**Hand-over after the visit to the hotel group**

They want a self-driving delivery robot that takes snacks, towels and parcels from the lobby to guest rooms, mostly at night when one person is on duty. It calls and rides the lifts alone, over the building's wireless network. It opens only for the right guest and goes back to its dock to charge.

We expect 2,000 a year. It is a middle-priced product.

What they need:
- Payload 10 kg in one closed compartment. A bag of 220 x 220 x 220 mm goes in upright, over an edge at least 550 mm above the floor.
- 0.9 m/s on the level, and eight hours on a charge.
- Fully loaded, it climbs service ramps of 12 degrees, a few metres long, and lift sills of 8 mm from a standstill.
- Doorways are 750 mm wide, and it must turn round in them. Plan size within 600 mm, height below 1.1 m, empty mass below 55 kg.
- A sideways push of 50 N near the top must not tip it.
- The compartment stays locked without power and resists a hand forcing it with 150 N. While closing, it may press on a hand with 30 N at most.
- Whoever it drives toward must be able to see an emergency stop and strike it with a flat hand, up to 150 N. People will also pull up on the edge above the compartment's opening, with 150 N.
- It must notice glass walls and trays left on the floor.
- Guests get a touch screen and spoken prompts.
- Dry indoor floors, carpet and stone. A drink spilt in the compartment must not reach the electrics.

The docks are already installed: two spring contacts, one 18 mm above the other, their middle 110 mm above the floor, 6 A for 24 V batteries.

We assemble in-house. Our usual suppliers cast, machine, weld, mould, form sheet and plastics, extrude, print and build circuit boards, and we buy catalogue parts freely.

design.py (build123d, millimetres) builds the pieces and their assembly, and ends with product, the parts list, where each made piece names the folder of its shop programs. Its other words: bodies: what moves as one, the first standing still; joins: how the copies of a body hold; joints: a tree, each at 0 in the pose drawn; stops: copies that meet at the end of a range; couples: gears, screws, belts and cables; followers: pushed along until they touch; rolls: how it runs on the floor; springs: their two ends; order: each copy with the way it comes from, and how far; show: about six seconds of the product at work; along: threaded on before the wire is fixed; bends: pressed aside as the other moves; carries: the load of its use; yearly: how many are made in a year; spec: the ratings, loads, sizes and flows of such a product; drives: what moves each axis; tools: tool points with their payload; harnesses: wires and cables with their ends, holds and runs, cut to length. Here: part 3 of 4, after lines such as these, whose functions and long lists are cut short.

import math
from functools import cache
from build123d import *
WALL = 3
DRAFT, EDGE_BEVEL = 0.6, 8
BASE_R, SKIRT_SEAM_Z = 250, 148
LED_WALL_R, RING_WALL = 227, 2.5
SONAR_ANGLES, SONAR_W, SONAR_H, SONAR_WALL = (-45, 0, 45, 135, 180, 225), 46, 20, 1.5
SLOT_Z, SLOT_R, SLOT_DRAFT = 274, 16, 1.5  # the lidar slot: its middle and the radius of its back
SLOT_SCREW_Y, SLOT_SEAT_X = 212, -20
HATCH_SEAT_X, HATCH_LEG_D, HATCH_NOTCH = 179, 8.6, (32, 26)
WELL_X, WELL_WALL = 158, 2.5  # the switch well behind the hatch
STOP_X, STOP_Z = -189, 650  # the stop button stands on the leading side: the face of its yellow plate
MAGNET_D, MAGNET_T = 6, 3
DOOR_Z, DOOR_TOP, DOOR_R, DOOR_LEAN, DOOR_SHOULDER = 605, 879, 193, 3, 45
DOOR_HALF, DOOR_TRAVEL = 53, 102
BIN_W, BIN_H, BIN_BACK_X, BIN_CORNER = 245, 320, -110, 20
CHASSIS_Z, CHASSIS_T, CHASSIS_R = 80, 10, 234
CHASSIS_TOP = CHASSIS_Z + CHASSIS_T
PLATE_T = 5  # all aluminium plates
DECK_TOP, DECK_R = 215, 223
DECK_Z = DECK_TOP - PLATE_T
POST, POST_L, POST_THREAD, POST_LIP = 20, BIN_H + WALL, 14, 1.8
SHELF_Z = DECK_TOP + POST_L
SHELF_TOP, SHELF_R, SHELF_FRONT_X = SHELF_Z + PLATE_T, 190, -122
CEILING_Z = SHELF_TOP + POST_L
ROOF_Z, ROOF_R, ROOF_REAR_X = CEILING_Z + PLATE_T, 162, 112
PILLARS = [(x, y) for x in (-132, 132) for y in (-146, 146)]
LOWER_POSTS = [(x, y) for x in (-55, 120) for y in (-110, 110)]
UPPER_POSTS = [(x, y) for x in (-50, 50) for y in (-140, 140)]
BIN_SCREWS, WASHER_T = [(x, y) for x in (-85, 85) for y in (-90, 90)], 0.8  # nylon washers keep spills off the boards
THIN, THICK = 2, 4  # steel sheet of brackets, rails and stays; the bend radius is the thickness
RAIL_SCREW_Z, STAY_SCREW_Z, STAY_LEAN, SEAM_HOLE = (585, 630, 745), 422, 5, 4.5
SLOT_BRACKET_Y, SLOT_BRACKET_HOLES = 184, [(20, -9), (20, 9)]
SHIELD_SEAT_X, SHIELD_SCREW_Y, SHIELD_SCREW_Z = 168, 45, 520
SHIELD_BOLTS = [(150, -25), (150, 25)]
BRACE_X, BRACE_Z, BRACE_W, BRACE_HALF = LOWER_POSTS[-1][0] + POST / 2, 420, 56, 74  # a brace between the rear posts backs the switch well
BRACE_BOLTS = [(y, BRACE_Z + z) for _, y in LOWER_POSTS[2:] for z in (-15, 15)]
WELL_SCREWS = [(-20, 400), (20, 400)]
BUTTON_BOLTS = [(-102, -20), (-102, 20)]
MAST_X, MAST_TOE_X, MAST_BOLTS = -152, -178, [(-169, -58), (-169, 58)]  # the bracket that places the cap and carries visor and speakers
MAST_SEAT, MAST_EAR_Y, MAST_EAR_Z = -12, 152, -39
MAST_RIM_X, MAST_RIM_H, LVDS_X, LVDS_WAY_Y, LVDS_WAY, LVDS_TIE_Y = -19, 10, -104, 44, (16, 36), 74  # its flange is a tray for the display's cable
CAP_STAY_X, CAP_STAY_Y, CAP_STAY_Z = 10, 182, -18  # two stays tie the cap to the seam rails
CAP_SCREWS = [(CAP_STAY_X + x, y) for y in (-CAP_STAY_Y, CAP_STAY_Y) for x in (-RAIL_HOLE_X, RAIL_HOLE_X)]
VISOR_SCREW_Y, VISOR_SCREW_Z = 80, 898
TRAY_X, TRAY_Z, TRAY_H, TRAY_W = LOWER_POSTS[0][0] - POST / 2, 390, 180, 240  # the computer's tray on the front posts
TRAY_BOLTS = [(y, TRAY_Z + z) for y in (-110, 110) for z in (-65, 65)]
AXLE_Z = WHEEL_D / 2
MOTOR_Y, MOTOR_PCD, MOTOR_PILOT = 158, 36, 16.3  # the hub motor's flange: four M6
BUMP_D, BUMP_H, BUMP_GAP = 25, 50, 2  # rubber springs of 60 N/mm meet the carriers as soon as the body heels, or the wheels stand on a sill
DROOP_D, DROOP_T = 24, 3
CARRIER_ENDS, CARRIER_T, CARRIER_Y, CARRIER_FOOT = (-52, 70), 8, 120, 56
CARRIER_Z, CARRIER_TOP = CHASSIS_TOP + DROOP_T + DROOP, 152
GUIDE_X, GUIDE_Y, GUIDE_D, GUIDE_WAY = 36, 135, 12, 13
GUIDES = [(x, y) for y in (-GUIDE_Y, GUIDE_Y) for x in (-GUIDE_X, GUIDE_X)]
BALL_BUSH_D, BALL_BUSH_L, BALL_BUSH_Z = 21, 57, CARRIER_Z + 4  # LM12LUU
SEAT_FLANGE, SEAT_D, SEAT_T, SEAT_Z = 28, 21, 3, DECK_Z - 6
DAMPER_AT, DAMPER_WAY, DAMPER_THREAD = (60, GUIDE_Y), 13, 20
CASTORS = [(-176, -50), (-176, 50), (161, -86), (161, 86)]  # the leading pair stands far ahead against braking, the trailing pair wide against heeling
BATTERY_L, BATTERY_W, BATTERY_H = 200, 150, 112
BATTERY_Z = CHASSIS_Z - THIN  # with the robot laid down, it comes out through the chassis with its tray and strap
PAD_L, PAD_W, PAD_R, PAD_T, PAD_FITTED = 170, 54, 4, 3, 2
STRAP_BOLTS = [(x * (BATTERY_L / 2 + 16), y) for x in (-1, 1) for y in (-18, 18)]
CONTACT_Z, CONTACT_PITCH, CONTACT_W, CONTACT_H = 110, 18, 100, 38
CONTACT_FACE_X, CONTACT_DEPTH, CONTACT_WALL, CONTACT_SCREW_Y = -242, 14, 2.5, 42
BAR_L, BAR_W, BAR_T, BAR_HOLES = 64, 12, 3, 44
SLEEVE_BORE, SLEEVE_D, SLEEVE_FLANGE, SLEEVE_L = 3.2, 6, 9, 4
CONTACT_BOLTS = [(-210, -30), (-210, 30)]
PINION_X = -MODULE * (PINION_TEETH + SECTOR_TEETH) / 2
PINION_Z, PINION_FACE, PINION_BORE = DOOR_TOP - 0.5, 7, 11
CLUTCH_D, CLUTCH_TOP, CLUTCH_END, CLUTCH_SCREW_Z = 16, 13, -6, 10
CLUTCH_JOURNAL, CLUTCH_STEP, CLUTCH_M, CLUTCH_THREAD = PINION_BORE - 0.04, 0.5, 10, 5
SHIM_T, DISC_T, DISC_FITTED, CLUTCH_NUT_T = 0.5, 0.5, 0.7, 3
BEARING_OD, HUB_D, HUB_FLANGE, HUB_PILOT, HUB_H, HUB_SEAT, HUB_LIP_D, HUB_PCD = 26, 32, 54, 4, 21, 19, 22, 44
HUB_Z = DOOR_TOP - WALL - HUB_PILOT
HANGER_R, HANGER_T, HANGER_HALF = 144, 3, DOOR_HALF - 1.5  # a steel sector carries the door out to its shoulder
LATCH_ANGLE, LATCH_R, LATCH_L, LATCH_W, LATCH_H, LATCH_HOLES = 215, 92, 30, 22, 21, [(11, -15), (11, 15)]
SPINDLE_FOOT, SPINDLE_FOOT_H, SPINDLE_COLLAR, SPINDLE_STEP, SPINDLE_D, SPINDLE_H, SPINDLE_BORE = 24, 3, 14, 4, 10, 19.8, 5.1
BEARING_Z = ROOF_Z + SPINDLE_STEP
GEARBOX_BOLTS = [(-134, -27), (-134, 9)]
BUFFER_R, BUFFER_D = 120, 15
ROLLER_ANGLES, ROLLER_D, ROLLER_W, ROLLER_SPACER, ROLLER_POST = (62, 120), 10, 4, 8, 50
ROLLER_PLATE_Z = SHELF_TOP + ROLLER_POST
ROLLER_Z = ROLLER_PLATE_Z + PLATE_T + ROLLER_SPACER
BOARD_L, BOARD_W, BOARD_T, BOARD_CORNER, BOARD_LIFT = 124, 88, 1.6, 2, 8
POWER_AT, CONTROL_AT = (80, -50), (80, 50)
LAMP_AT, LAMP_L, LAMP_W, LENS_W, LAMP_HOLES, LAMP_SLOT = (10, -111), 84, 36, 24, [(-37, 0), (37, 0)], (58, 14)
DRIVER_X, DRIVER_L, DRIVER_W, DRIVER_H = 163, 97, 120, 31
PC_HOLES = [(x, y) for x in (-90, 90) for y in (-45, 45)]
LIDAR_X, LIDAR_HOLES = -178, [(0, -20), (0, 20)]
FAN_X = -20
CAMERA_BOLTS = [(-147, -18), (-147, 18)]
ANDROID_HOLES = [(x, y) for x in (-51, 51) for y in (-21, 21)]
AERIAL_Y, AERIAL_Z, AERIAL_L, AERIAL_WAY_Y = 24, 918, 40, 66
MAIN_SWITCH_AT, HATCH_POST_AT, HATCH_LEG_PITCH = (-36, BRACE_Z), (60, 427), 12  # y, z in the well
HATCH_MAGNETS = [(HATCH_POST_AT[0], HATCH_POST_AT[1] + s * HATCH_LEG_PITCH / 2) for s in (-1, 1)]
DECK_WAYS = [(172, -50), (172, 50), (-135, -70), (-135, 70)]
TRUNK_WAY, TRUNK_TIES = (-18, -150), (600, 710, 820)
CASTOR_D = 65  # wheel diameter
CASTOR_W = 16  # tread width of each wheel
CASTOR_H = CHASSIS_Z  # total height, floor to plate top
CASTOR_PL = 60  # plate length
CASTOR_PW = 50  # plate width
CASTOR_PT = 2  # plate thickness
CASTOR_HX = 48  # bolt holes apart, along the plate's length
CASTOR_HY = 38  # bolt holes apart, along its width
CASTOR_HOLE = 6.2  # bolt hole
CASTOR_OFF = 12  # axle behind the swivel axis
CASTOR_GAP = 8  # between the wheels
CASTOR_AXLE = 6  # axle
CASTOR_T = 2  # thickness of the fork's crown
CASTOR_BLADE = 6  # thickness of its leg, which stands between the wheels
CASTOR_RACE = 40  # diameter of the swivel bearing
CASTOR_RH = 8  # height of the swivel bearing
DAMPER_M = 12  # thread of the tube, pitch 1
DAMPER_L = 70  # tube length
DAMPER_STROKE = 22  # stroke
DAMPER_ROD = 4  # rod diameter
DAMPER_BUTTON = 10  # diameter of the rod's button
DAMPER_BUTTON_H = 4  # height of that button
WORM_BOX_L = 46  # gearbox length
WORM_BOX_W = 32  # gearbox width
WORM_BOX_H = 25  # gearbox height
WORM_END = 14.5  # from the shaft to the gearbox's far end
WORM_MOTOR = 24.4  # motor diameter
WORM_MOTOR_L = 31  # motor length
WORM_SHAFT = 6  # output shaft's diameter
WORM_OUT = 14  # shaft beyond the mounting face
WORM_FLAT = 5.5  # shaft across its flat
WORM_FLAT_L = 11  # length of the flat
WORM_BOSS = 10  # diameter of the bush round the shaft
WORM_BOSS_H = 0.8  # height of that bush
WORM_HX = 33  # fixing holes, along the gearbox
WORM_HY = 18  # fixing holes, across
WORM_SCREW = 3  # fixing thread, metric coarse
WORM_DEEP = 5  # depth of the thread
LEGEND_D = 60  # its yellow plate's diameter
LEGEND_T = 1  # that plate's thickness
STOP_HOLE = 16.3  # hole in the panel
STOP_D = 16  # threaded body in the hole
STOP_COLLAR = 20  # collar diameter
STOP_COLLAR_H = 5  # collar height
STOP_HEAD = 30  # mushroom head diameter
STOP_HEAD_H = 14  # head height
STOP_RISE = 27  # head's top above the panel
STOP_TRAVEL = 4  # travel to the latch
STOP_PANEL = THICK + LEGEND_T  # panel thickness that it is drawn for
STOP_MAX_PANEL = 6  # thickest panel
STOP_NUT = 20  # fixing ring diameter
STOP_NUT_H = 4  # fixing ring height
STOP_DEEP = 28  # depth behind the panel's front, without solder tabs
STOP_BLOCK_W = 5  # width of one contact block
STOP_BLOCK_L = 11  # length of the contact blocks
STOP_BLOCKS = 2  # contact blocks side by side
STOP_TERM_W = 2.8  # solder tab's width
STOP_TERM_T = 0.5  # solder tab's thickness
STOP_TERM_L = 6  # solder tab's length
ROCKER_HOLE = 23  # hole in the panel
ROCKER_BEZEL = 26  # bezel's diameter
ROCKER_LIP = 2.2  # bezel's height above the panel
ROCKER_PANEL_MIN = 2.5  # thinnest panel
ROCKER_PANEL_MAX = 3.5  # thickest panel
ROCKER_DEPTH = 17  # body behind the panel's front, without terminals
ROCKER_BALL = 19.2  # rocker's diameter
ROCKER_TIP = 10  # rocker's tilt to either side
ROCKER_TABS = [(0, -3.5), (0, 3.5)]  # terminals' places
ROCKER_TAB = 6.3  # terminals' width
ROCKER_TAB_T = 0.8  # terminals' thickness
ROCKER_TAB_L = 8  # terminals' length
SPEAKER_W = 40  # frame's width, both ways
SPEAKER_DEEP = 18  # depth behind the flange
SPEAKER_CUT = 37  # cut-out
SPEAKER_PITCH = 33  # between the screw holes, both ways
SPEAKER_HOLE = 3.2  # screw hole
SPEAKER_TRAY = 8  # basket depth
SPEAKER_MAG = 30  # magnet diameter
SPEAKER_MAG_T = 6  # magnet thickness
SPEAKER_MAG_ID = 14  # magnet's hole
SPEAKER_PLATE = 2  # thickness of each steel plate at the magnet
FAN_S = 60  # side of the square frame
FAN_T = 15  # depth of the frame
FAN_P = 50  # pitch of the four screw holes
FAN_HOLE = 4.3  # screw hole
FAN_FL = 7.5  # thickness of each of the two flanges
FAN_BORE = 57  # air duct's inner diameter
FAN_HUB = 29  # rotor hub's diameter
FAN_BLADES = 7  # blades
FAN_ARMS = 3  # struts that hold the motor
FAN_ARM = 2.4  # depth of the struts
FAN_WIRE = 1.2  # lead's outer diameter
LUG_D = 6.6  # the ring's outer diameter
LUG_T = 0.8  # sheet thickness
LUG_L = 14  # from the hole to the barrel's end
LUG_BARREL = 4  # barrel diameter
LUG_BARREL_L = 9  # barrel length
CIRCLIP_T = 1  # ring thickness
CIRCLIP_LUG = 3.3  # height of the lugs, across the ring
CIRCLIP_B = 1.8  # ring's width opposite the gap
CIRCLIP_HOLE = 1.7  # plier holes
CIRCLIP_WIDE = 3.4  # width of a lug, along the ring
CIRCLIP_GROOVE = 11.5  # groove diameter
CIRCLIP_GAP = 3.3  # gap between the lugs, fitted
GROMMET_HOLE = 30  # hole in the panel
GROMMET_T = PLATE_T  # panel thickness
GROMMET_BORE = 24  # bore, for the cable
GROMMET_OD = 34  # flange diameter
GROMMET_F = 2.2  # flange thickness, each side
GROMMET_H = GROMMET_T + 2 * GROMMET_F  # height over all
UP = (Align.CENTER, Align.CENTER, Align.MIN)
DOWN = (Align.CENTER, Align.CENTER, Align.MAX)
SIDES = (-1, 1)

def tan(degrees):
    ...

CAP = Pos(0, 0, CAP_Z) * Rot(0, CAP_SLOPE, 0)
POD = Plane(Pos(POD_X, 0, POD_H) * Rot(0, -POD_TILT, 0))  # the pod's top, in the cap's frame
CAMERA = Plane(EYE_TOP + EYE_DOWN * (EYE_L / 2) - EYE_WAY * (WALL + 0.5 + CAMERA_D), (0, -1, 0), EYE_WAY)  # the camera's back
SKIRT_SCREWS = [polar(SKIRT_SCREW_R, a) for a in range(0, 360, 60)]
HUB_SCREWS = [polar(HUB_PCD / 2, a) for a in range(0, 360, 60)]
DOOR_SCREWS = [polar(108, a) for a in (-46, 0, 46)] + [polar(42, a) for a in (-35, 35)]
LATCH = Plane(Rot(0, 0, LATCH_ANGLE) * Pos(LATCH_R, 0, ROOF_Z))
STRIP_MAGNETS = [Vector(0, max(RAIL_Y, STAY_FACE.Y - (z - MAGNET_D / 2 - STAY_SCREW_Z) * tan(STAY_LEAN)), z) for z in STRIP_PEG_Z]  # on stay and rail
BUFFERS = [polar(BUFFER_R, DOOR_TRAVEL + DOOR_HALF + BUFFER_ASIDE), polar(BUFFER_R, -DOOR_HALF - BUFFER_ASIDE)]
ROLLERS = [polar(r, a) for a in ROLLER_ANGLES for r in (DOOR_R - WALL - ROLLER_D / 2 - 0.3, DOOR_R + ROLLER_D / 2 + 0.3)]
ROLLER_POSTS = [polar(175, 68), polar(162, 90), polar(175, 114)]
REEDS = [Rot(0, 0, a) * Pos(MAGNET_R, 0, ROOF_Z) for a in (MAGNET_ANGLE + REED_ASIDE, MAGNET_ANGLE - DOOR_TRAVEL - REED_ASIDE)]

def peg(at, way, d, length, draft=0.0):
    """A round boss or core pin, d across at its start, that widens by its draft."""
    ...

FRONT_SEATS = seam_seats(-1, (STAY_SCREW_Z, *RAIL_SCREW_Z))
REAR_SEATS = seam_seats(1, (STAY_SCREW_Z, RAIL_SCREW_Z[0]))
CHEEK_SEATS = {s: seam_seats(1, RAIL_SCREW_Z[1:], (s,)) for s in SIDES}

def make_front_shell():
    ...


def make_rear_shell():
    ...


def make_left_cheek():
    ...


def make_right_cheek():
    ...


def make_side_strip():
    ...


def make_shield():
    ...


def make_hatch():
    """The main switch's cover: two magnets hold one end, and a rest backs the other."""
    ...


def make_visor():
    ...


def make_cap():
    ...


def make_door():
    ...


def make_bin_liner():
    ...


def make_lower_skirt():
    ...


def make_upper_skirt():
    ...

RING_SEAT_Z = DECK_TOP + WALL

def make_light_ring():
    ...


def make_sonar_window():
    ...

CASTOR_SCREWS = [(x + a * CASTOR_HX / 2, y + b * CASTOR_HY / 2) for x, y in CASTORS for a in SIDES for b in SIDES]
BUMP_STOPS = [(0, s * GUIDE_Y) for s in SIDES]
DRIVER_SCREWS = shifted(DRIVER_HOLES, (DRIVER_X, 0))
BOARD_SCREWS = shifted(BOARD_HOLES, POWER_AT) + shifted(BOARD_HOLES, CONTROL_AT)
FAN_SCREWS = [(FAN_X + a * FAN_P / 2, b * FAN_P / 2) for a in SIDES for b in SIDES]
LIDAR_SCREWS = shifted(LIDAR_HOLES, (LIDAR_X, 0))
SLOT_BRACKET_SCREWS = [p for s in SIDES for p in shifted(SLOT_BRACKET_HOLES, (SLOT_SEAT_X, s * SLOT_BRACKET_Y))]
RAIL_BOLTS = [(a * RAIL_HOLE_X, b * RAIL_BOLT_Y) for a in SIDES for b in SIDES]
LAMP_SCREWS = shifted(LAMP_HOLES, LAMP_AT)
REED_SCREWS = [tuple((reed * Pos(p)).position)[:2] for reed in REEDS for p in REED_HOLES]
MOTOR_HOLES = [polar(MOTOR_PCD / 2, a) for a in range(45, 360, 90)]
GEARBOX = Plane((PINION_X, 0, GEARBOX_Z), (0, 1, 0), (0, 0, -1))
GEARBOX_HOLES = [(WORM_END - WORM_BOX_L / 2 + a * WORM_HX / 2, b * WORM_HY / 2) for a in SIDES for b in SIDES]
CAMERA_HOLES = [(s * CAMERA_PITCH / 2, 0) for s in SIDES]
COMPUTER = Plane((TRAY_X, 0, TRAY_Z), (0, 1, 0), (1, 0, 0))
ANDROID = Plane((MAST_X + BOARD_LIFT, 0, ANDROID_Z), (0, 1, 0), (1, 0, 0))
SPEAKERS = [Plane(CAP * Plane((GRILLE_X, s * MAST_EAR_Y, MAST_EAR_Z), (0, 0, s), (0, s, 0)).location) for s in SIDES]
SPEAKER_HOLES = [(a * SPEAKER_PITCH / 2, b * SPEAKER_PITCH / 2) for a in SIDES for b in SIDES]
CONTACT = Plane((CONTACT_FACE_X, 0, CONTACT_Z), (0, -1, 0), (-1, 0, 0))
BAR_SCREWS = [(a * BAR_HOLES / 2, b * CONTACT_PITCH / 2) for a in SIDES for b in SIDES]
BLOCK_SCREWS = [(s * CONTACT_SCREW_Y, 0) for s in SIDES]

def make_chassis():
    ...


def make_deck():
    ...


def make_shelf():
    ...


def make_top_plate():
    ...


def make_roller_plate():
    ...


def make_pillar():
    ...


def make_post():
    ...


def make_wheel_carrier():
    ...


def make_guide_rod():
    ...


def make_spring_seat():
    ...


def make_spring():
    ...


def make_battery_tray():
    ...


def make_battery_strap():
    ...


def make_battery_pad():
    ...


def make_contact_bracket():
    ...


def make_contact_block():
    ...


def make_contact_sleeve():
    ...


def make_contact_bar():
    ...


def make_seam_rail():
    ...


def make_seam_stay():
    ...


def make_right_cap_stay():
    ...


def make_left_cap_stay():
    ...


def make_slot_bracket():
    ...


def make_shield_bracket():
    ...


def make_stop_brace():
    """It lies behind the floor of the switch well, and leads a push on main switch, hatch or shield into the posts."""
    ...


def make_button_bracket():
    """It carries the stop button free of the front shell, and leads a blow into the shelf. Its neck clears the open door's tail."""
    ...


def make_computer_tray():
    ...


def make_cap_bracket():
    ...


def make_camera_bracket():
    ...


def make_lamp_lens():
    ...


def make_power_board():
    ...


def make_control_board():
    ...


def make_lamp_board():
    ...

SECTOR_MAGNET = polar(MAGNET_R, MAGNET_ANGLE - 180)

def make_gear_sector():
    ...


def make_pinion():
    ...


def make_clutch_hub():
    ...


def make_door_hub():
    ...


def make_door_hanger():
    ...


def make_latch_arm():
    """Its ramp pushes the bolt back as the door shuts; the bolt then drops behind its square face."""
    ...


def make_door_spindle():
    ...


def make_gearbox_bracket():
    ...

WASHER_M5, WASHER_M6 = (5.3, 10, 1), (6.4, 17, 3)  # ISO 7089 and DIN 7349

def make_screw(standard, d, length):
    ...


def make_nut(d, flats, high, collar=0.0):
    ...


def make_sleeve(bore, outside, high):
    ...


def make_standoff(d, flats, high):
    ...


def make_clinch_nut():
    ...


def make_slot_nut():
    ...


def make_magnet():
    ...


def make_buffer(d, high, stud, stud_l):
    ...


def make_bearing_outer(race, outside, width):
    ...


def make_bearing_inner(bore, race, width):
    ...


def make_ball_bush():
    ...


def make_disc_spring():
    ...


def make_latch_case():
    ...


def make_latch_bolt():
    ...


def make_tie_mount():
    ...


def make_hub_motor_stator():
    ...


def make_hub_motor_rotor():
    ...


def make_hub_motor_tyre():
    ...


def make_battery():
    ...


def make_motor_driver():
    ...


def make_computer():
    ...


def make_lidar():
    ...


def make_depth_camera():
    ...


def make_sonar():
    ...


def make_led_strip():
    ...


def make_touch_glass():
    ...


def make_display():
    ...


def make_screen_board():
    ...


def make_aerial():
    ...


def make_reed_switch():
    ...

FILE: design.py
def make_castor_plate():
    with BuildPart() as plate:
        with Locations((0, 0, -CASTOR_PT / 2)):
            Box(CASTOR_PL, CASTOR_PW, CASTOR_PT)
        fillet(plate.edges().filter_by(Axis.Z), 2.5 * CASTOR_PT)
        with GridLocations(CASTOR_HX, CASTOR_HY, 2, 2):
            Hole(CASTOR_HOLE / 2)
        with Locations((0, 0, -CASTOR_PT)):  # upper ball race
            Cone(0.36 * CASTOR_RACE, 0.46 * CASTOR_RACE, 0.45 * CASTOR_RH, rotation=(180, 0, 0), align=UP)
        floor = CASTOR_PT + CASTOR_RH + CASTOR_T
        with Locations((0, 0, -floor / 2 - 0.2)):  # king pin, riveted under the fork
            Cylinder(CASTOR_AXLE / 2 + 1, floor + 0.4)
        with Locations((0, 0, -floor - 0.2)):
            Cone(0.8 * CASTOR_AXLE + 1, 0.6 * CASTOR_AXLE, 0.3 * CASTOR_AXLE, rotation=(180, 0, 0), align=UP)
        Cylinder(0.8 * CASTOR_AXLE, CASTOR_PT, mode=Mode.SUBTRACT)  # the pin's head lies sunk in the plate
    return plate.part


CASTOR_WHEEL = Location((CASTOR_OFF, 0, CASTOR_D / 2 - CASTOR_H), (90, 0, 0))

def make_castor_fork():
    top = -CASTOR_PT - CASTOR_RH
    with BuildPart() as fork:
        with BuildSketch(Plane.XZ):  # the leg from the side
            with Locations((CASTOR_OFF, CASTOR_WHEEL.position.Z)):
                Circle(1.5 * CASTOR_AXLE)
            with Locations((0, top - CASTOR_T / 2)):
                Rectangle(CASTOR_RACE - CASTOR_T, CASTOR_T)
            make_hull()
        extrude(amount=CASTOR_BLADE / 2, both=True)
        with Locations((0, 0, top)):  # crown and lower ball race
            Cylinder(CASTOR_RACE / 2, CASTOR_T, align=DOWN)
            Cone(CASTOR_RACE / 2, 0.46 * CASTOR_RACE, 0.5 * CASTOR_RH, align=UP)
        with Locations((0, 0, top - CASTOR_T)):  # room for the king pin and its head
            Cylinder(CASTOR_AXLE / 2 + 1.1, CASTOR_RH, align=UP, mode=Mode.SUBTRACT)
            Cylinder(CASTOR_AXLE + 0.5, 0.5 * CASTOR_AXLE, align=DOWN, mode=Mode.SUBTRACT)
        with Locations(CASTOR_WHEEL):
            Cylinder(CASTOR_AXLE / 2 + 0.1, CASTOR_GAP, mode=Mode.SUBTRACT)
    return fork.part


def make_castor_wheel():
    with BuildPart() as wheel:
        with Locations(*[CASTOR_WHEEL * Pos(0, 0, s * (CASTOR_GAP + CASTOR_W) / 2) for s in SIDES]):
            Cylinder(CASTOR_D / 2, CASTOR_W)
        fillet(wheel.edges().filter_by(GeomType.CIRCLE), 0.25 * CASTOR_W)
        with Locations(*[CASTOR_WHEEL * Pos(0, 0, s * (CASTOR_GAP / 2 + CASTOR_W)) for s in SIDES]):
            Cylinder(0.38 * CASTOR_D, 0.06 * CASTOR_W, mode=Mode.SUBTRACT)  # the rim lies in from the tread
            Cylinder(0.33 * CASTOR_D, 0.6 * CASTOR_W, mode=Mode.SUBTRACT)
        with Locations(*[CASTOR_WHEEL * Pos(0, 0, s * ((CASTOR_BLADE + CASTOR_W) / 2 + 0.2)) for s in SIDES]):
            Cylinder(0.9 * CASTOR_AXLE + 2, CASTOR_W)
        with Locations(CASTOR_WHEEL):
            Cylinder(CASTOR_AXLE / 2, CASTOR_GAP)
    return wheel.part


def make_damper_tube():
    with BuildPart() as tube:
        Cylinder(DAMPER_M / 2, DAMPER_L, align=UP)
        chamfer(tube.edges().filter_by(GeomType.CIRCLE), 0.6)
        Cylinder(DAMPER_ROD / 2 + 0.03, 2 * DAMPER_STROKE, align=UP, mode=Mode.SUBTRACT)
        with Locations((0, 0, DAMPER_L)):  # a slot for the screwdriver
            Box(DAMPER_M, 1.2, 2, align=DOWN, mode=Mode.SUBTRACT)
    return tube.part


def make_damper_rod():
    with BuildPart() as rod:
        Cylinder(DAMPER_ROD / 2, 2 * DAMPER_STROKE)
        with Locations((0, 0, -DAMPER_STROKE)):
            Cylinder(DAMPER_BUTTON / 2, DAMPER_BUTTON_H, align=DOWN)
        chamfer(rod.edges().group_by(Axis.Z)[0], 0.5)
    return rod.part


def make_door_gearbox():
    mid = WORM_END - WORM_BOX_L / 2
    with BuildPart() as gearbox:
        with Locations((mid, 0, -WORM_BOX_H / 2)):
            Box(WORM_BOX_L, WORM_BOX_W, WORM_BOX_H)
        fillet(gearbox.edges().filter_by(Axis.Z), 3)
        with BuildSketch(Plane.XY.offset(-2)):
            with Locations((mid, 0)):
                RectangleRounded(WORM_BOX_L, WORM_BOX_W, 3)
                RectangleRounded(WORM_BOX_L - 0.8, WORM_BOX_W - 0.8, 2.6, mode=Mode.SUBTRACT)
        extrude(amount=-0.4, mode=Mode.SUBTRACT)  # the joint under the cover plate
        with Locations((0, 0, WORM_BOSS_H / 2)):
            Cylinder(WORM_BOSS / 2, WORM_BOSS_H)
        with Locations((0, 0, -WORM_BOX_H / 2)):
            Cylinder(WORM_SHAFT / 2 + 0.05, 2 * WORM_BOX_H, mode=Mode.SUBTRACT)
        with Locations(*[(mid + x * WORM_HX / 2, y * WORM_HY / 2, -WORM_DEEP / 2) for x in (-1, 1) for y in (-1, 1)]):
            Cylinder(WORM_SCREW / 2, WORM_DEEP, mode=Mode.SUBTRACT)
    return gearbox.part


def make_door_motor():
    back = WORM_END - WORM_BOX_L - WORM_MOTOR_L
    with BuildPart() as motor:
        with Locations(Location((back + WORM_MOTOR_L / 2, 0, -WORM_BOX_H / 2), (0, 90, 0))):
            Cylinder(WORM_MOTOR / 2, WORM_MOTOR_L)
        fillet(motor.faces().sort_by(Axis.X)[0].edges(), 1.5)
        with Locations(Location((back - 1.2, 0, -WORM_BOX_H / 2), (0, 90, 0))):
            Cylinder(WORM_MOTOR * 0.2, 2.4)  # the rear bearing
    return motor.part


def make_door_motor_tags():
    back = WORM_END - WORM_BOX_L - WORM_MOTOR_L
    with BuildPart() as tags:
        with Locations((back - 4, WORM_MOTOR * 0.33, -WORM_BOX_H / 2), (back - 4, -WORM_MOTOR * 0.33, -WORM_BOX_H / 2)):
            Box(8, 0.5, 2.8)
            Cylinder(0.6, 3, rotation=(90, 0, 0), mode=Mode.SUBTRACT)
    return tags.part


def make_door_motor_shaft():
    with BuildPart() as shaft:
        with Locations((0, 0, (WORM_OUT - WORM_BOX_H) / 2)):
            Cylinder(WORM_SHAFT / 2, WORM_OUT + WORM_BOX_H)
        chamfer(shaft.edges().filter_by(GeomType.CIRCLE), 0.4)
        with Locations((WORM_FLAT, 0, WORM_OUT - WORM_FLAT_L / 2)):
            Box(WORM_SHAFT, WORM_SHAFT, WORM_FLAT_L, mode=Mode.SUBTRACT)
    return shaft.part


def make_stop_button_body():
    with BuildPart() as body:
        Cylinder(STOP_COLLAR / 2, STOP_COLLAR_H, align=UP)
        fillet(body.edges().group_by(Axis.Z)[-1], 1.2)
        Cylinder(STOP_D / 2, STOP_MAX_PANEL + STOP_NUT_H + 2, rotation=(180, 0, 0), align=UP)
        with Locations((0, 0, STOP_COLLAR_H)):
            Cylinder(0.41 * STOP_D + 0.15, 2 * STOP_TRAVEL + 2, mode=Mode.SUBTRACT)  # the head's stem slides here
        Cylinder(STOP_D / 2 - 0.6, STOP_DEEP, align=DOWN)  # the contacts' housing passes the panel's hole and the nut
        with Locations((0, 0, -STOP_DEEP)):
            with GridLocations(STOP_BLOCK_W, STOP_BLOCK_L - 1.6 * STOP_TERM_W, STOP_BLOCKS, 2):
                Box(STOP_TERM_W, STOP_TERM_T, STOP_TERM_L, align=DOWN)
    return body.part


def make_stop_button_head():
    with BuildPart() as head:
        with Locations((0, 0, STOP_RISE - STOP_HEAD_H / 2)):
            Cylinder(STOP_HEAD / 2, STOP_HEAD_H)
        fillet(head.edges().group_by(Axis.Z)[-1], 0.5 * STOP_HEAD_H)
        fillet(head.edges().group_by(Axis.Z)[0], 1.5)
        with Locations((0, 0, STOP_COLLAR_H - 0.8)):
            Cylinder(0.41 * STOP_D, STOP_RISE - STOP_COLLAR_H - 2, align=UP)
    return head.part


def make_stop_button_nut():
    with BuildPart() as nut:
        with Locations((0, 0, -STOP_PANEL - STOP_NUT_H / 2)):
            Cylinder(STOP_NUT / 2, STOP_NUT_H)
            with PolarLocations(STOP_NUT / 2, 12):
                Cylinder(0.05 * STOP_NUT, STOP_NUT_H, mode=Mode.SUBTRACT)
            Cylinder(STOP_D / 2, STOP_NUT_H, mode=Mode.SUBTRACT)
    return nut.part


def make_main_switch():
    r, down = ROCKER_HOLE / 2 - 0.15, DOWN
    with BuildPart() as body:
        Cylinder(ROCKER_BEZEL / 2, ROCKER_LIP, align=UP)
        fillet(body.edges().group_by(Axis.Z)[-1], ROCKER_LIP / 2)
        Cylinder(r, ROCKER_DEPTH, align=down)
        with BuildSketch(Plane.XZ):
            for s in (-1, 1):
                with BuildLine():
                    Polyline((s * (r - 1), -ROCKER_PANEL_MIN), (s * (r + 0.15), -ROCKER_PANEL_MIN), (s * (r + 0.9), -ROCKER_PANEL_MAX - 0.4), (s * (r - 0.2), -ROCKER_DEPTH + 1), (s * (r - 1), -ROCKER_DEPTH + 1), close=True)
                make_face()
        extrude(amount=2.5, both=True)  # sprung wings: their slope grips the hole's back edge at any panel thickness
        Sphere(ROCKER_BALL / 2 + 0.2, mode=Mode.SUBTRACT)  # the seat that the rocker tips in
        with Locations(*[(x, y, 0.5 - ROCKER_DEPTH) for x, y in ROCKER_TABS]):
            Box(ROCKER_TAB, ROCKER_TAB_T, ROCKER_TAB_L + 0.5, align=down)
        with Locations(*[Location((x, y, 3 - ROCKER_DEPTH - ROCKER_TAB_L), (90, 0, 0)) for x, y in ROCKER_TABS]):
            Cylinder(ROCKER_TAB / 6, 2, mode=Mode.SUBTRACT)
    return body.part


def make_main_switch_rocker():
    r, up = ROCKER_BALL / 2, ROCKER_LIP - 0.2
    with BuildPart() as rocker:
        with Locations(Location((0, 0, 0), (ROCKER_TIP, 0, 0))):
            Sphere(r)  # a ball cut to a rocker, so that it tips in its seat without a gap
            with Locations((0, 0, -r / 2)):
                Box(2 * r, 2 * r, r, align=DOWN, mode=Mode.SUBTRACT)
            for side, align in ((1, Align.MIN), (-1, Align.MAX)):
                with Locations(Location((0, 0, up), (side * ROCKER_TIP, 0, 0))):
                    Box(3 * r, 3 * r, 2 * r, align=(Align.CENTER, align, Align.MIN), mode=Mode.SUBTRACT)
    return rocker.part


def make_speaker_frame():
    a, b = SPEAKER_CUT / 2 - 1.5, min(SPEAKER_MAG / 2 + 3, SPEAKER_CUT / 2 - 2)
    with BuildPart() as frame:
        with BuildSketch(Plane.XZ):  # 0.8 mm sheet, pressed to a bowl
            with BuildLine():
                Polyline((0, -SPEAKER_TRAY), (b, -SPEAKER_TRAY), (a + 0.9, 0), (a + 0.9, 0.8), (a, 0.8), (b - 0.9, -SPEAKER_TRAY + 0.8), (0, -SPEAKER_TRAY + 0.8), close=True)
            make_face()
        revolve(axis=Axis.Z)
        with PolarLocations((a + b) / 2, 4):
            with Locations((0, 0, -SPEAKER_TRAY * 0.48)):
                Box(12, SPEAKER_CUT * 0.42, SPEAKER_TRAY * 0.5, mode=Mode.SUBTRACT)  # windows behind the cone
        with BuildSketch():
            with BuildSketch(mode=Mode.PRIVATE) as rounds:
                Circle(SPEAKER_W / 2)
                with GridLocations(SPEAKER_PITCH, SPEAKER_PITCH, 2, 2):
                    Circle(SPEAKER_HOLE)
            make_hull(rounds.sketch.edges())
            Circle(a, mode=Mode.SUBTRACT)
            with GridLocations(SPEAKER_PITCH, SPEAKER_PITCH, 2, 2):
                Circle(SPEAKER_HOLE / 2, mode=Mode.SUBTRACT)
        extrude(amount=0.8)
        with Locations((0, 0, -SPEAKER_TRAY), (0, 0, -SPEAKER_TRAY - SPEAKER_PLATE - SPEAKER_MAG_T)):
            Cylinder(SPEAKER_MAG / 2 - 1, SPEAKER_PLATE, align=DOWN)
        with Locations((0, 0, -SPEAKER_TRAY)):
            Cylinder(SPEAKER_MAG_ID / 2 - 2, SPEAKER_DEEP - SPEAKER_TRAY, align=DOWN)  # the pole
    return frame.part


def make_speaker_magnet():
    with BuildPart() as magnet:
        with Locations((0, 0, -SPEAKER_TRAY - SPEAKER_PLATE)):
            Cylinder(SPEAKER_MAG / 2, SPEAKER_MAG_T, align=DOWN)
            Cylinder(SPEAKER_MAG_ID / 2, SPEAKER_MAG_T, align=DOWN, mode=Mode.SUBTRACT)
        chamfer(magnet.edges().filter_by(GeomType.CIRCLE), 0.5)
    return magnet.part


def make_speaker_cone():
    a, c, low, roll = SPEAKER_CUT / 2 - 1.5, SPEAKER_MAG_ID / 2 - 1.4, -SPEAKER_TRAY + 2.5, 0.08 * SPEAKER_W
    with BuildPart() as cone:
        with BuildSketch(Plane.XZ):  # edge, half-round roll, cone and dust cap: one curve drawn twice, 0.4 mm apart
            with BuildLine():
                for z in (0.8, 1.2):
                    Line((a + 1.5, z), (a - 0.5, z))
                    ThreePointArc((a - 0.5, z), (a - 0.5 - roll / 2, z + 0.35 * roll), (a - 0.5 - roll, z))
                    Line((a - 0.5 - roll, z), (c, low + z))
                    ThreePointArc((c, low + z), (c / 2, low + z + 0.26 * c), (0, low + z + 0.35 * c))
                Line((a + 1.5, 0.8), (a + 1.5, 1.2))
                Line((0, low + 0.35 * c + 0.8), (0, low + 0.35 * c + 1.2))
            make_face()
        revolve(axis=Axis.Z)
        with BuildSketch(Plane.XY.offset(0.8)):  # the card ring that holds the edge down
            Circle(SPEAKER_W / 2 - 0.5)
            Circle(a + 0.5, mode=Mode.SUBTRACT)
            with GridLocations(SPEAKER_PITCH, SPEAKER_PITCH, 2, 2):
                Circle(SPEAKER_HOLE, mode=Mode.SUBTRACT)
        extrude(amount=1.2)
    return cone.part


def make_speaker_terminals():
    inner = SPEAKER_MAG / 2 - 0.9
    long = min(SPEAKER_CUT / 2 - 0.8, SPEAKER_MAG / 2 + 8) - inner  # so that the tags pass the cut-out
    with BuildPart() as terminals:
        with Locations((0, -inner, -SPEAKER_TRAY)):
            Box(10, 2.8, 1, align=(Align.CENTER, Align.MAX, Align.MAX))  # fibre board under the bowl's floor
        with Locations((-3, -inner, -SPEAKER_TRAY - 1), (3, -inner, -SPEAKER_TRAY - 1)):
            Box(2.4, long, 0.5, align=(Align.CENTER, Align.MAX, Align.MAX))
    return terminals.part


def make_fan_frame():
    with BuildPart() as frame:
        with BuildSketch(Plane.XY, Plane.XY.offset(FAN_T - FAN_FL)):
            RectangleRounded(FAN_S, FAN_S, (FAN_S - FAN_P) * 0.42)
        extrude(amount=FAN_FL)
        with Locations((0, 0, FAN_T / 2)):
            Cylinder(FAN_S / 2 - 0.2, FAN_T)
            Cylinder(FAN_BORE / 2, FAN_T, mode=Mode.SUBTRACT)
        with Locations((0, 0, FAN_ARM / 2)):
            Cylinder(FAN_HUB / 2, FAN_ARM)  # motor's base, with the circuit board inside
        reach = (FAN_BORE + 1 - FAN_HUB) / 2 + 1
        for k in range(FAN_ARMS):
            with Locations(Location((0, 0, 0), (0, 0, 360 / FAN_ARMS * k - 90)) * Location((FAN_HUB / 2 - 1 + reach / 2, 0, FAN_ARM / 2))):
                Box(reach, 2 * FAN_WIRE + 1.4, FAN_ARM)
        with Locations(*[(x, y, FAN_T / 2) for x in (-FAN_P / 2, FAN_P / 2) for y in (-FAN_P / 2, FAN_P / 2)]):
            Cylinder(FAN_HOLE / 2, FAN_T, mode=Mode.SUBTRACT)
        with Locations((0, -FAN_HUB / 2 + 1 - FAN_S / 2, FAN_WIRE / 2)):
            Box(2 * FAN_WIRE + 0.1, FAN_S, FAN_WIRE + 0.1, mode=Mode.SUBTRACT)  # the leads' channel, out through the flange
    return frame.part


def make_fan_rotor():
    low, high = FAN_ARM + 0.4, FAN_T - 0.5
    tall, tip = high - low - 0.8, FAN_BORE / 2 - 0.012 * FAN_S - 0.1
    with BuildPart() as blade:
        for r, lean in ((FAN_HUB / 2 - 0.6, 48), (tip + 2, 28)):
            c, s = math.cos(math.radians(lean)), math.sin(math.radians(lean))
            half = tall / s / 2 * 0.94
            with BuildSketch(Plane((r, 0, (low + high) / 2), (0, c, s), (1, 0, 0))):
                with BuildLine():
                    ThreePointArc((-half, 0), (0, half * 0.14 + 0.5 + FAN_S / 150), (half, 0))
                    ThreePointArc((half, 0), (0, half * 0.14), (-half, 0))
                make_face()
        loft()
        with Locations((0, 0, (low + high) / 2)):
            Cylinder(tip, high - low, mode=Mode.INTERSECT)
    with BuildPart() as rotor:
        with Locations((0, 0, (low + high) / 2)):
            Cylinder(FAN_HUB / 2, high - low)
        fillet(rotor.edges().group_by(Axis.Z)[-1], FAN_HUB * 0.04)
        for k in range(FAN_BLADES):
            add(blade.part.rotate(Axis.Z, 360 / FAN_BLADES * k))
    return rotor.part


LUG_END = (-LUG_L, 0, LUG_BARREL / 2)


def make_ring_lug():
    with BuildPart() as lug:
        with BuildSketch():
            Circle(LUG_D / 2)
            Rectangle(LUG_L / 2, LUG_BARREL - 1, align=(Align.MAX, Align.CENTER))
        extrude(amount=LUG_T)
        Hole(SLEEVE_BORE / 2)
        add(peg(LUG_END, (1, 0, 0), LUG_BARREL - 0.1, LUG_BARREL_L))
    return lug.part


def make_circlip():
    inner = CIRCLIP_GROOVE / 2  # it sits on the groove's floor
    across = CIRCLIP_GAP / 2 + CIRCLIP_WIDE / 2  # from the middle to a plier hole
    with BuildPart() as ring:
        with BuildSketch() as flat:
            with Locations((0, 0.2 * CIRCLIP_B)):
                Circle(inner + 0.8 * CIRCLIP_B)  # off centre: the ring thins towards its lugs
            with Locations((-across, -0.6 * inner), (across, -0.6 * inner)):
                Rectangle(CIRCLIP_WIDE, inner + CIRCLIP_LUG, align=(Align.CENTER, Align.MAX))
            Circle(inner + CIRCLIP_LUG, mode=Mode.INTERSECT)
            Circle(inner, mode=Mode.SUBTRACT)
            Rectangle(CIRCLIP_GAP, inner + 2 * CIRCLIP_LUG, align=(Align.CENTER, Align.MAX), mode=Mode.SUBTRACT)
            fillet(flat.vertices(), 0.15 * CIRCLIP_B)
            down = math.sqrt((inner + CIRCLIP_LUG - CIRCLIP_HOLE) ** 2 - across**2)
            with Locations((-across, -down), (across, -down)):
                Circle(CIRCLIP_HOLE / 2, mode=Mode.SUBTRACT)  # for the pliers
        extrude(amount=CIRCLIP_T)
    return ring.part


def make_grommet():
    with BuildPart() as grommet:
        with Locations((0, 0, GROMMET_F / 2), (0, 0, -GROMMET_T - GROMMET_F / 2)):
            Cylinder(GROMMET_OD / 2, GROMMET_F)
        fillet(grommet.edges(), 0.4 * GROMMET_F)
        with Locations((0, 0, -GROMMET_T / 2)):
            Cylinder(GROMMET_HOLE / 2, GROMMET_T)  # the groove that the panel sits in
        with Locations((0, 0, GROMMET_F)):
            Cylinder(GROMMET_BORE / 2, GROMMET_H, align=DOWN, mode=Mode.SUBTRACT)
        rims = grommet.edges().filter_by(GeomType.CIRCLE).filter_by(lambda e: abs(e.radius - GROMMET_BORE / 2) < 0.01).sort_by(Axis.Z)
        fillet(rims, 0.2 * GROMMET_F)
    return grommet.part


# ---------------------------------------------------------------- where the copies stand
def on(points, z=0.0, plane=Plane.XY):
    """Places at these points, z above the plane and facing up from it."""
    return [plane.location * Pos(x, y, z) for x, y in points]


def under(points, z=0.0, plane=Plane.XY):
    return [place * Rot(180, 0, 0) for place in on(points, z, plane)]


def facing_out(x, y, z):
    """A left and a right place, y from the middle, whose z points away from it."""
    return [Plane((x, s * y, z), (1, 0, 0), (0, s, 0)).location for s in SIDES]


DOOR = Rot(0, 0, DOOR_TRAVEL)
WELL = Plane.YZ.offset(WELL_X)
MAIN_SWITCH = WELL.location * Pos(*MAIN_SWITCH_AT)
STOP_BUTTON = Plane((STOP_X, 0, STOP_Z), (0, -1, 0), (-1, 0, 0)).location
SECTOR = Pos(0, 0, DOOR_TOP) * Rot(0, 0, 180)
PINION = Pos(PINION_X, 0, PINION_Z) * Rot(0, 0, 90)
SCREEN = CAP * POD.location
DRIVER = Pos(DRIVER_X, 0, CHASSIS_TOP)
FAN = Pos(FAN_X, 0, DECK_TOP + FAN_T) * Rot(180, 0, 0)
MOTORS = facing_out(0, MOTOR_Y, AXLE_Z)
LEFT_AND_RIGHT = [Rot(0, 0, 180), Location()]
DAMPERS = [side * Pos(*DAMPER_AT, CHASSIS_TOP + DAMPER_BUTTON_H + DAMPER_STROKE) for side in LEFT_AND_RIGHT]
LUGS = under(BAR_SCREWS[2:], -SLEEVE_L, CONTACT)
BAR_WASHERS = under(BAR_SCREWS[:2], -SLEEVE_L, CONTACT) + [lug * Pos(0, 0, LUG_T) for lug in LUGS]
CLUTCH_NUT_Z = -SHIM_T - 2 * DISC_FITTED
MIDDLE = [(0, 0)]
SONARS = [Rot(0, 0, a) * Plane.YZ.offset(BASE_R - 0.4).location * Pos(0, SKIRT_SEAM_Z) for a in SONAR_ANGLES]
AERIALS = [Plane((MAST_X, s * AERIAL_Y, AERIAL_Z), (0, s, 0), (-1, 0, 0)).location for s in SIDES]
DOOR_BEARINGS = [Pos(0, 0, BEARING_Z + z) for z in (0, 8)]
MAGNETS = [*on(HATCH_MAGNETS, HATCH_SEAT_X - MAGNET_T, Plane.YZ), *on(HATCH_MAGNETS, HATCH_SEAT_X, Plane.YZ), *on([SECTOR_MAGNET], 0, Plane(SECTOR)),
           *[side * Plane(at, z_dir=(0, 1, 0)).location for side in LEFT_AND_RIGHT for at in STRIP_MAGNETS]]
BIN_BACK = Plane((BIN_BACK_X - WALL, -34, SHELF_TOP), (-tan(DRAFT), 0, 1), (-1, 0, -tan(DRAFT)))
TIES = {  # adhesive tie mounts, and what they stick to; the wires run along their x
    **{f"motor {s}": ("Chassis-1", Plane((68, s * 92, CHASSIS_TOP))) for s in SIDES},
    **{f"{name} {s}": ("Deck-1", Plane((s * x, y, DECK_Z), (0, -1, 0), (0, 0, -1))) for s in SIDES for name, x, y in (("middle sonar", 160, 5), ("far sonar", 150, -100))},
    **{name: ("Deck-1", Plane((x, y, DECK_TOP))) for name, x, y in (("charge", -50, -78), ("front sonars", -50, 70), ("lidar", -75, -48), ("lidar data", -100, -8))},
    **{f"camera {name}": ("Bin liner-1", BIN_BACK.shift_origin(BIN_BACK.from_local_coords((up, 0)))) for name, up in (("low", 60), ("high", 205))},
    "camera shelf": ("Shelf-1", Plane((-78, 8, SHELF_Z), (1, 1, 0), (0, 0, -1))),
    **{f"trunk {z}": ("Post-5", Plane((UPPER_POSTS[0][0] + POST / 2, UPPER_POSTS[0][1], z), (0, 0, 1), (1, 0, 0))) for z in TRUNK_TIES},
    "head": ("Top plate-1", Plane((-76, -120, ROOF_Z), (-2, 1, 0), (0, 0, 1))),
    "door leads": ("Top plate-1", Plane((-48, -109, ROOF_Z))),
    "display": ("Cap bracket-1", Plane(CAP * Pos(LVDS_X, LVDS_TIE_Y, MAST_SEAT) * Rot(0, 0, 90))),
    "stop bin": ("Bin liner-1", BIN_BACK.shift_origin(BIN_BACK.from_local_coords((50, 74)))),
    **{f"stop {name}": ("Shelf-1", Plane((x, y, SHELF_Z), (1, 0, 0), (0, 0, -1))) for name, x, y in (("front", -60, 60), ("rear", 80, 35))},
    "stop brace": ("Stop brace-1", Plane((WELL_X - WELL_WALL - THICK, 10, BRACE_Z), (0, 0, -1), (-1, 0, 0))),
}


def seam_screws(seats, top=False):
    return [seat.offset(3.9).location for seat in seats if (seat.origin.Z > RAIL_SCREW_Z[-2] + 1) == top]


# Screws by piece, then by what they hold. Those in metal threads take a thread locker that suits plastics.
SCREWS = {
    "Button screw M4x8": {
        "driver": on(DRIVER_SCREWS, CHASSIS_TOP + 3),
        "contacts": on(CONTACT_BOLTS, CHASSIS_TOP + THIN),
        "skirt": under(SKIRT_SCREWS, CHASSIS_Z - WALL),
        "slot brackets": on(SLOT_BRACKET_SCREWS, DECK_TOP + THICK),
        "computer": on(PC_HOLES, 3, COMPUTER),
        "shield bracket": under(SHIELD_BOLTS, SHELF_Z - THICK),
        "well": on(WELL_SCREWS, 0, WELL),
        "bin": on(BIN_SCREWS, SHELF_TOP + WALL + WASHER_T),
        "camera": under(CAMERA_BOLTS, CEILING_Z - THIN),
        "gearbox": on(GEARBOX_BOLTS, ROOF_Z + THIN),
        "cap bracket": on(MAST_BOLTS, ROOF_Z + THIN),
        "slot": under([(s * SLOT_SCREW_Y, SLOT_Z) for s in SIDES], SLOT_SEAT_X - WALL, Plane.YZ),
        "front shell": seam_screws(FRONT_SEATS),
        "rear shells": seam_screws(REAR_SEATS + CHEEK_SEATS[-1] + CHEEK_SEATS[1]),
        "button bracket": under(BUTTON_BOLTS, SHELF_Z - THICK)},
    "Button screw M4x10": {"ring": on(SKIRT_SCREWS, RING_SEAT_Z + RING_WALL), "roller plate": on(ROLLER_POSTS, ROLLER_PLATE_Z + PLATE_T)},
    "Button screw M4x12": {"cap stays": seam_screws(FRONT_SEATS + CHEEK_SEATS[-1] + CHEEK_SEATS[1], top=True)},
    "Button screw M4x14": {"rails": on(RAIL_BOLTS, SHELF_TOP + THICK)},
    "Button screw M4x20": {"fan": on(FAN_SCREWS, DECK_TOP + FAN_T)},
    "Button screw M5x10": {"tray": under(TRAY_BOLTS, TRAY_X - PLATE_T, Plane.YZ), "brace": on(BRACE_BOLTS, BRACE_X + THICK + WASHER_M5[2], Plane.YZ)},
    "Button screw M5x12": {"battery": under(STRAP_BOLTS, BATTERY_Z - THICK)},
    "Button screw M5x16": {"lower posts": under(LOWER_POSTS, DECK_Z), "upper posts": under(UPPER_POSTS, SHELF_Z)},
    "Button screw M5x35": {"spindle": under([(0, 0)], CEILING_Z)},
    "Button screw M6x8": {"castors": under(CASTOR_SCREWS, CHASSIS_Z - CASTOR_PT)},
    "Button screw M6x16": {"deck": on(PILLARS + GUIDES, DECK_TOP), "guides": under(GUIDES, CHASSIS_Z - WASHER_M6[2])},
    "Button screw M6x20": {"pillars": under(PILLARS, CHASSIS_Z)},
    "Cap screw M6x16": {"motors": [p for motor in MOTORS for p in under(MOTOR_HOLES, -CARRIER_T, Plane(motor))]},
    "Countersunk screw M3x12": {"bars": on(BAR_SCREWS, BAR_T, CONTACT)},
    "Countersunk screw M5x16": {"shelf": on(LOWER_POSTS, SHELF_TOP), "top plate": on(UPPER_POSTS, ROOF_Z)},
    "Pan screw M3x6": {
        "door": on(DOOR_SCREWS, DOOR_TOP, Plane(DOOR)),
        "boards": on(BOARD_SCREWS, DECK_TOP + BOARD_LIFT + BOARD_T),
        "lamp": on(LAMP_SCREWS, CEILING_Z + BOARD_LIFT + BOARD_T),
        "reeds": on(REED_SCREWS, ROOF_Z + 1.5),
        "latch": on(LATCH_HOLES, 1.5, LATCH),
        "camera": under(CAMERA_HOLES, -THIN, CAMERA),
        "gearbox": on(GEARBOX_HOLES, THIN, GEARBOX),
        "screen board": on(ANDROID_HOLES, BOARD_T, ANDROID),
        "speakers": [p for speaker in SPEAKERS for p in on(SPEAKER_HOLES, 0.8, speaker)]},
    "Pan screw M3x10": {"lidar": under(LIDAR_SCREWS, DECK_Z)},
    "Pan screw M3x16": {"hub": on(HUB_SCREWS, DOOR_TOP + PLATE_T + THICK, Plane(DOOR)), "rollers": on(ROLLERS, ROLLER_Z + ROLLER_W)},
    "Tapping screw 3.5x9.5": {"block": under(BLOCK_SCREWS, -CONTACT_DEPTH - THIN, CONTACT)},
    "Tapping screw 4.2x13": {"shield": under([(s * SHIELD_SCREW_Y, SHIELD_SCREW_Z) for s in SIDES], SHIELD_SEAT_X - THICK, Plane.YZ),
                             "cap": under(CAP_SCREWS, CAP_STAY_Z - THICK, Plane(CAP))},
    "Tapping screw 4.2x38": {"visor": on([(s * VISOR_SCREW_Y, VISOR_SCREW_Z) for s in SIDES], MAST_X + THIN, Plane.YZ)},
    "Set screw M3x4": {"clutch": [PINION * Pos(WORM_FLAT - WORM_SHAFT / 2 + 4, 0, CLUTCH_SCREW_Z) * Rot(0, 90, 0)]},
}

STANDARDS = {"Button": "ISO7380", "Cap": "ISO4762", "Countersunk": "ISO10642", "Pan": "ISO7045", "Tapping": "TAPPING", "Set": "ISO4026"}


def copies(piece, places):
    return [place * piece for place in places]


def screws(name):
    kind, _, size = name.split()
    d, length = map(float, size.lstrip("M").split("x"))
    return copies(make_screw(STANDARDS[kind], d, length), [place for places in SCREWS[name].values() for place in places])


if __name__ == "__main__":
    assembly = Compound(children=[
        Pos(0, 0, CHASSIS_Z) * make_chassis(),  # Chassis-1
        *copies(make_castor_plate(), on(CASTORS, CHASSIS_Z)),  # Castor plate
        *copies(make_castor_fork(), on(CASTORS, CHASSIS_Z)),  # Castor fork
        *copies(make_castor_wheel(), on(CASTORS, CHASSIS_Z)),  # Castor wheel
        *copies(make_guide_rod(), on(GUIDES, CHASSIS_TOP)),  # Guide rod
        *copies(make_sleeve(GUIDE_WAY, DROOP_D, DROOP_T), on(GUIDES, CHASSIS_TOP)),  # Droop stop
        *copies(make_wheel_carrier(), LEFT_AND_RIGHT),  # Wheel carrier
        *copies(make_ball_bush(), on(GUIDES, BALL_BUSH_Z)),  # Ball bush
        *copies(make_damper_tube(), DAMPERS),  # Damper tube
        *copies(make_damper_rod(), DAMPERS),  # Damper rod
        *copies(make_nut(DAMPER_M, 14, 4), [side * Pos(*DAMPER_AT, CARRIER_TOP) for side in LEFT_AND_RIGHT]),  # Damper nut
        *copies(make_circlip(), on(GUIDES, SEAT_Z)),  # Circlip
        *copies(make_hub_motor_stator(), MOTORS),  # Hub motor stator
        *copies(make_hub_motor_rotor(), MOTORS),  # Hub motor rotor
        *copies(make_hub_motor_tyre(), MOTORS),  # Tyre
        *copies(make_spring_seat(), under(GUIDES, SEAT_Z)),  # Spring seat
        *copies(make_spring(), on(GUIDES, CARRIER_TOP)),  # Spring
        *copies(make_buffer(BUMP_D, BUMP_H, 6, 18), under(BUMP_STOPS, CARRIER_TOP + BUMP_GAP + BUMP_H)),  # Bump stop
        Pos(0, 0, BATTERY_Z - THICK) * make_battery_tray(),  # Battery tray-1
        Pos(0, 0, BATTERY_Z) * make_battery(),  # Battery-1
        Pos(0, 0, BATTERY_Z + BATTERY_H + PAD_FITTED - PAD_T) * make_battery_pad(),  # Battery pad-1
        Pos(0, 0, BATTERY_Z) * make_battery_strap(),  # Battery strap-1
        DRIVER * make_motor_driver(),  # Motor driver-1
        Location() * make_contact_bracket(),  # Contact bracket-1
        CONTACT.location * make_contact_block(),  # Contact block-1
        *copies(make_contact_bar(), on([(0, s * CONTACT_PITCH / 2) for s in SIDES], 0, CONTACT)),  # Contact bar
        *copies(make_contact_sleeve(), on(BAR_SCREWS, -SLEEVE_L, CONTACT)),  # Contact sleeve
        *copies(make_pillar(), on(PILLARS, CHASSIS_TOP)),  # Pillar
        Pos(0, 0, DECK_Z) * make_deck(),  # Deck-1
        *copies(make_post(), on(LOWER_POSTS, DECK_TOP) + on(UPPER_POSTS, SHELF_TOP)),  # Post
        *copies(make_slot_bracket(), on([(SLOT_SEAT_X, s * SLOT_BRACKET_Y) for s in SIDES], DECK_TOP)),  # Slot bracket
        Pos(LIDAR_X, 0, DECK_TOP) * make_lidar(),  # Lidar-1
        FAN * make_fan_frame(),  # Fan frame-1
        FAN * make_fan_rotor(),  # Fan rotor-1
        Pos(*POWER_AT, DECK_TOP + BOARD_LIFT) * make_power_board(),  # Power board-1
        Pos(*CONTROL_AT, DECK_TOP + BOARD_LIFT) * make_control_board(),  # Control board-1
        COMPUTER.location * make_computer_tray(),  # Computer tray-1
        COMPUTER.location * make_computer(),  # Computer-1
        Pos(0, 0, SHELF_Z) * make_shelf(),  # Shelf-1
        *copies(make_seam_rail(), LEFT_AND_RIGHT),  # Seam rail
        *copies(make_seam_stay(), LEFT_AND_RIGHT),  # Seam stay
        Location() * make_shield_bracket(),  # Shield bracket-1
        Location() * make_stop_brace(),  # Stop brace-1
        Pos(0, 0, ROLLER_PLATE_Z) * make_roller_plate(),  # Roller plate-1
        *copies(make_sleeve(3.2, 5, ROLLER_SPACER), on(ROLLERS, ROLLER_Z - ROLLER_SPACER)),  # Roller spacer
        *copies(make_bearing_inner(3, 5.2, ROLLER_W), on(ROLLERS, ROLLER_Z)),  # Roller inner ring
        *copies(make_bearing_outer(5.2, ROLLER_D, ROLLER_W), on(ROLLERS, ROLLER_Z)),  # Roller outer ring
        Location() * make_bin_liner(),  # Bin liner-1
        Pos(0, 0, CEILING_Z) * make_top_plate(),  # Top plate-1
        Pos(*LAMP_AT, CEILING_Z) * make_lamp_lens(),  # Lamp lens-1
        Pos(*LAMP_AT, CEILING_Z + BOARD_LIFT) * make_lamp_board(),  # Lamp board-1
        Location() * make_camera_bracket(),  # Camera bracket-1
        CAMERA.location * make_depth_camera(),  # Depth camera-1
        *copies(make_reed_switch(), REEDS),  # Reed switch
        *copies(make_buffer(BUFFER_D, 10, 4, PLATE_T), on(BUFFERS, ROOF_Z)),  # Door buffer
        Pos(0, 0, ROOF_Z) * make_door_spindle(),  # Door spindle-1
        *copies(make_bearing_inner(SPINDLE_D, 15.1, 8), DOOR_BEARINGS),  # Door bearing inner ring
        *copies(make_bearing_outer(15.1, BEARING_OD, 8), DOOR_BEARINGS),  # Door bearing outer ring
        Pos(0, 0, BEARING_Z + 16) * make_sleeve(5.3, 15, 1.2),  # Spindle washer-1
        Pos(0, 0, BEARING_Z + 17.2) * make_nut(5, 8, 4.7, 1.5),  # Lock nut M5-1
        DOOR * Pos(0, 0, HUB_Z) * make_door_hub(),  # Door hub-1
        DOOR * make_door(),  # Door-1
        DOOR * Pos(0, 0, DOOR_TOP - WALL - HANGER_T) * make_door_hanger(),  # Door hanger-1
        DOOR * Rot(0, 0, LATCH_ANGLE) * Pos(0, 0, DOOR_TOP + PLATE_T) * make_latch_arm(),  # Latch arm-1
        LATCH.location * make_latch_case(),  # Latch case-1
        LATCH.location * make_latch_bolt(),  # Latch bolt-1
        SECTOR * make_gear_sector(),  # Gear sector-1
        PINION * make_pinion(),  # Pinion-1
        PINION * make_clutch_hub(),  # Clutch hub-1
        PINION * Pos(0, 0, -SHIM_T) * make_sleeve(CLUTCH_M, CLUTCH_D, SHIM_T),  # Clutch shim-1
        *copies(make_disc_spring(), under(MIDDLE, -SHIM_T, Plane(PINION)) + on(MIDDLE, CLUTCH_NUT_Z, Plane(PINION))),  # Disc spring
        PINION * Pos(0, 0, CLUTCH_NUT_Z - CLUTCH_NUT_T) * make_nut(CLUTCH_M, 14, CLUTCH_NUT_T),  # Clutch nut-1
        Location() * make_gearbox_bracket(),  # Gearbox bracket-1
        GEARBOX.location * make_door_gearbox(),  # Door gearbox-1
        GEARBOX.location * make_door_motor(),  # Door motor-1
        GEARBOX.location * make_door_motor_tags(),  # Door motor tags-1
        GEARBOX.location * make_door_motor_shaft(),  # Door motor shaft-1
        Location() * make_cap_bracket(),  # Cap bracket-1
        ANDROID.location * make_screen_board(),  # Screen board-1
        *copies(make_aerial(), AERIALS),  # Aerial
        *copies(make_speaker_frame(), [p.location for p in SPEAKERS]),  # Speaker frame
        *copies(make_speaker_magnet(), [p.location for p in SPEAKERS]),  # Speaker magnet
        *copies(make_speaker_cone(), [p.location for p in SPEAKERS]),  # Speaker cone
        *copies(make_speaker_terminals(), [p.location for p in SPEAKERS]),  # Speaker terminals
        Location() * make_lower_skirt(),  # Lower skirt-1
        Location() * make_upper_skirt(),  # Upper skirt-1
        *copies(make_sonar_window(), SONARS),  # Sonar window
        *copies(make_sonar(), SONARS),  # Sonar
        Location() * make_led_strip(),  # LED strip-1
        *copies(make_light_ring(), [Location(), Rot(0, 0, 180)]),  # Light ring
        Location() * make_front_shell(),  # Front shell-1
        Location() * make_rear_shell(),  # Rear shell-1
        Location() * make_left_cheek(),  # Left cheek-1
        Location() * make_right_cheek(),  # Right cheek-1
        *copies(make_side_strip(), LEFT_AND_RIGHT),  # Side strip
        Location() * make_shield(),  # Shield-1
        Location() * make_button_bracket(),  # Button bracket-1
        STOP_BUTTON * Pos(0, 0, -LEGEND_T) * make_sleeve(STOP_HOLE, LEGEND_D, LEGEND_T),  # Legend plate-1
        STOP_BUTTON * make_stop_button_body(),  # Stop button body-1
        STOP_BUTTON * make_stop_button_head(),  # Stop button head-1
        STOP_BUTTON * make_stop_button_nut(),  # Stop button nut-1
        MAIN_SWITCH * make_main_switch(),  # Main switch-1
        MAIN_SWITCH * make_main_switch_rocker(),  # Main switch rocker-1
        Location() * make_hatch(),  # Hatch-1
        *copies(make_magnet(), MAGNETS),  # Magnet
        Location() * make_visor(),  # Visor-1
        CAP * make_cap(),  # Cap-1
        Location() * make_left_cap_stay(),  # Left cap stay-1
        Location() * make_right_cap_stay(),  # Right cap stay-1
        SCREEN * make_touch_glass(),  # Touch glass-1
        SCREEN * make_display(),  # Display-1
        *copies(make_grommet(), on(DECK_WAYS, DECK_TOP) + on([TRUNK_WAY], SHELF_TOP) + on([TRUNK_WAY], ROOF_Z)),  # Grommet
        *copies(make_tie_mount(), [plane.location for _, plane in TIES.values()]),  # Tie mount
        *copies(make_standoff(3, 5.5, BOARD_LIFT), on(BOARD_SCREWS, DECK_TOP)),  # Board standoff
        *copies(make_standoff(4, 7, ROLLER_POST), on(ROLLER_POSTS, SHELF_TOP)),  # Roller standoff
        *copies(make_sleeve(3, 4.2, BOARD_LIFT), on(LAMP_SCREWS, CEILING_Z) + on(ANDROID_HOLES, -BOARD_LIFT, ANDROID)),  # Clinch standoff
        *copies(make_clinch_nut(), [p for speaker in SPEAKERS for p in under(SPEAKER_HOLES, -THIN, speaker)]),  # Clinch nut
        *copies(make_slot_nut(), under(TRAY_BOLTS, TRAY_X + POST_LIP, Plane.YZ) + on(BRACE_BOLTS, BRACE_X - POST_LIP, Plane.YZ)),  # Slot nut
        *copies(make_sleeve(*WASHER_M5), on(BRACE_BOLTS, BRACE_X + THICK, Plane.YZ)),  # Washer M5
        *copies(make_sleeve(*WASHER_M6), under(GUIDES, CHASSIS_Z)),  # Washer M6
        *copies(make_nut(6, 10, 5.2), on(BUMP_STOPS, DECK_TOP)),  # Nut M6
        *copies(make_ring_lug(), LUGS),  # Ring lug
        *copies(make_sleeve(3.1, 6.2, WASHER_T), BAR_WASHERS),  # Lock washer
        *copies(make_nut(3, 5.5, 2.4), [washer * Pos(0, 0, WASHER_T) for washer in BAR_WASHERS]),  # Nut M3
        *copies(make_sleeve(4.3, 9, WASHER_T), on(BIN_SCREWS, SHELF_TOP + WALL)),  # Nylon washer
        *screws("Button screw M4x8"),  # Button screw M4x8
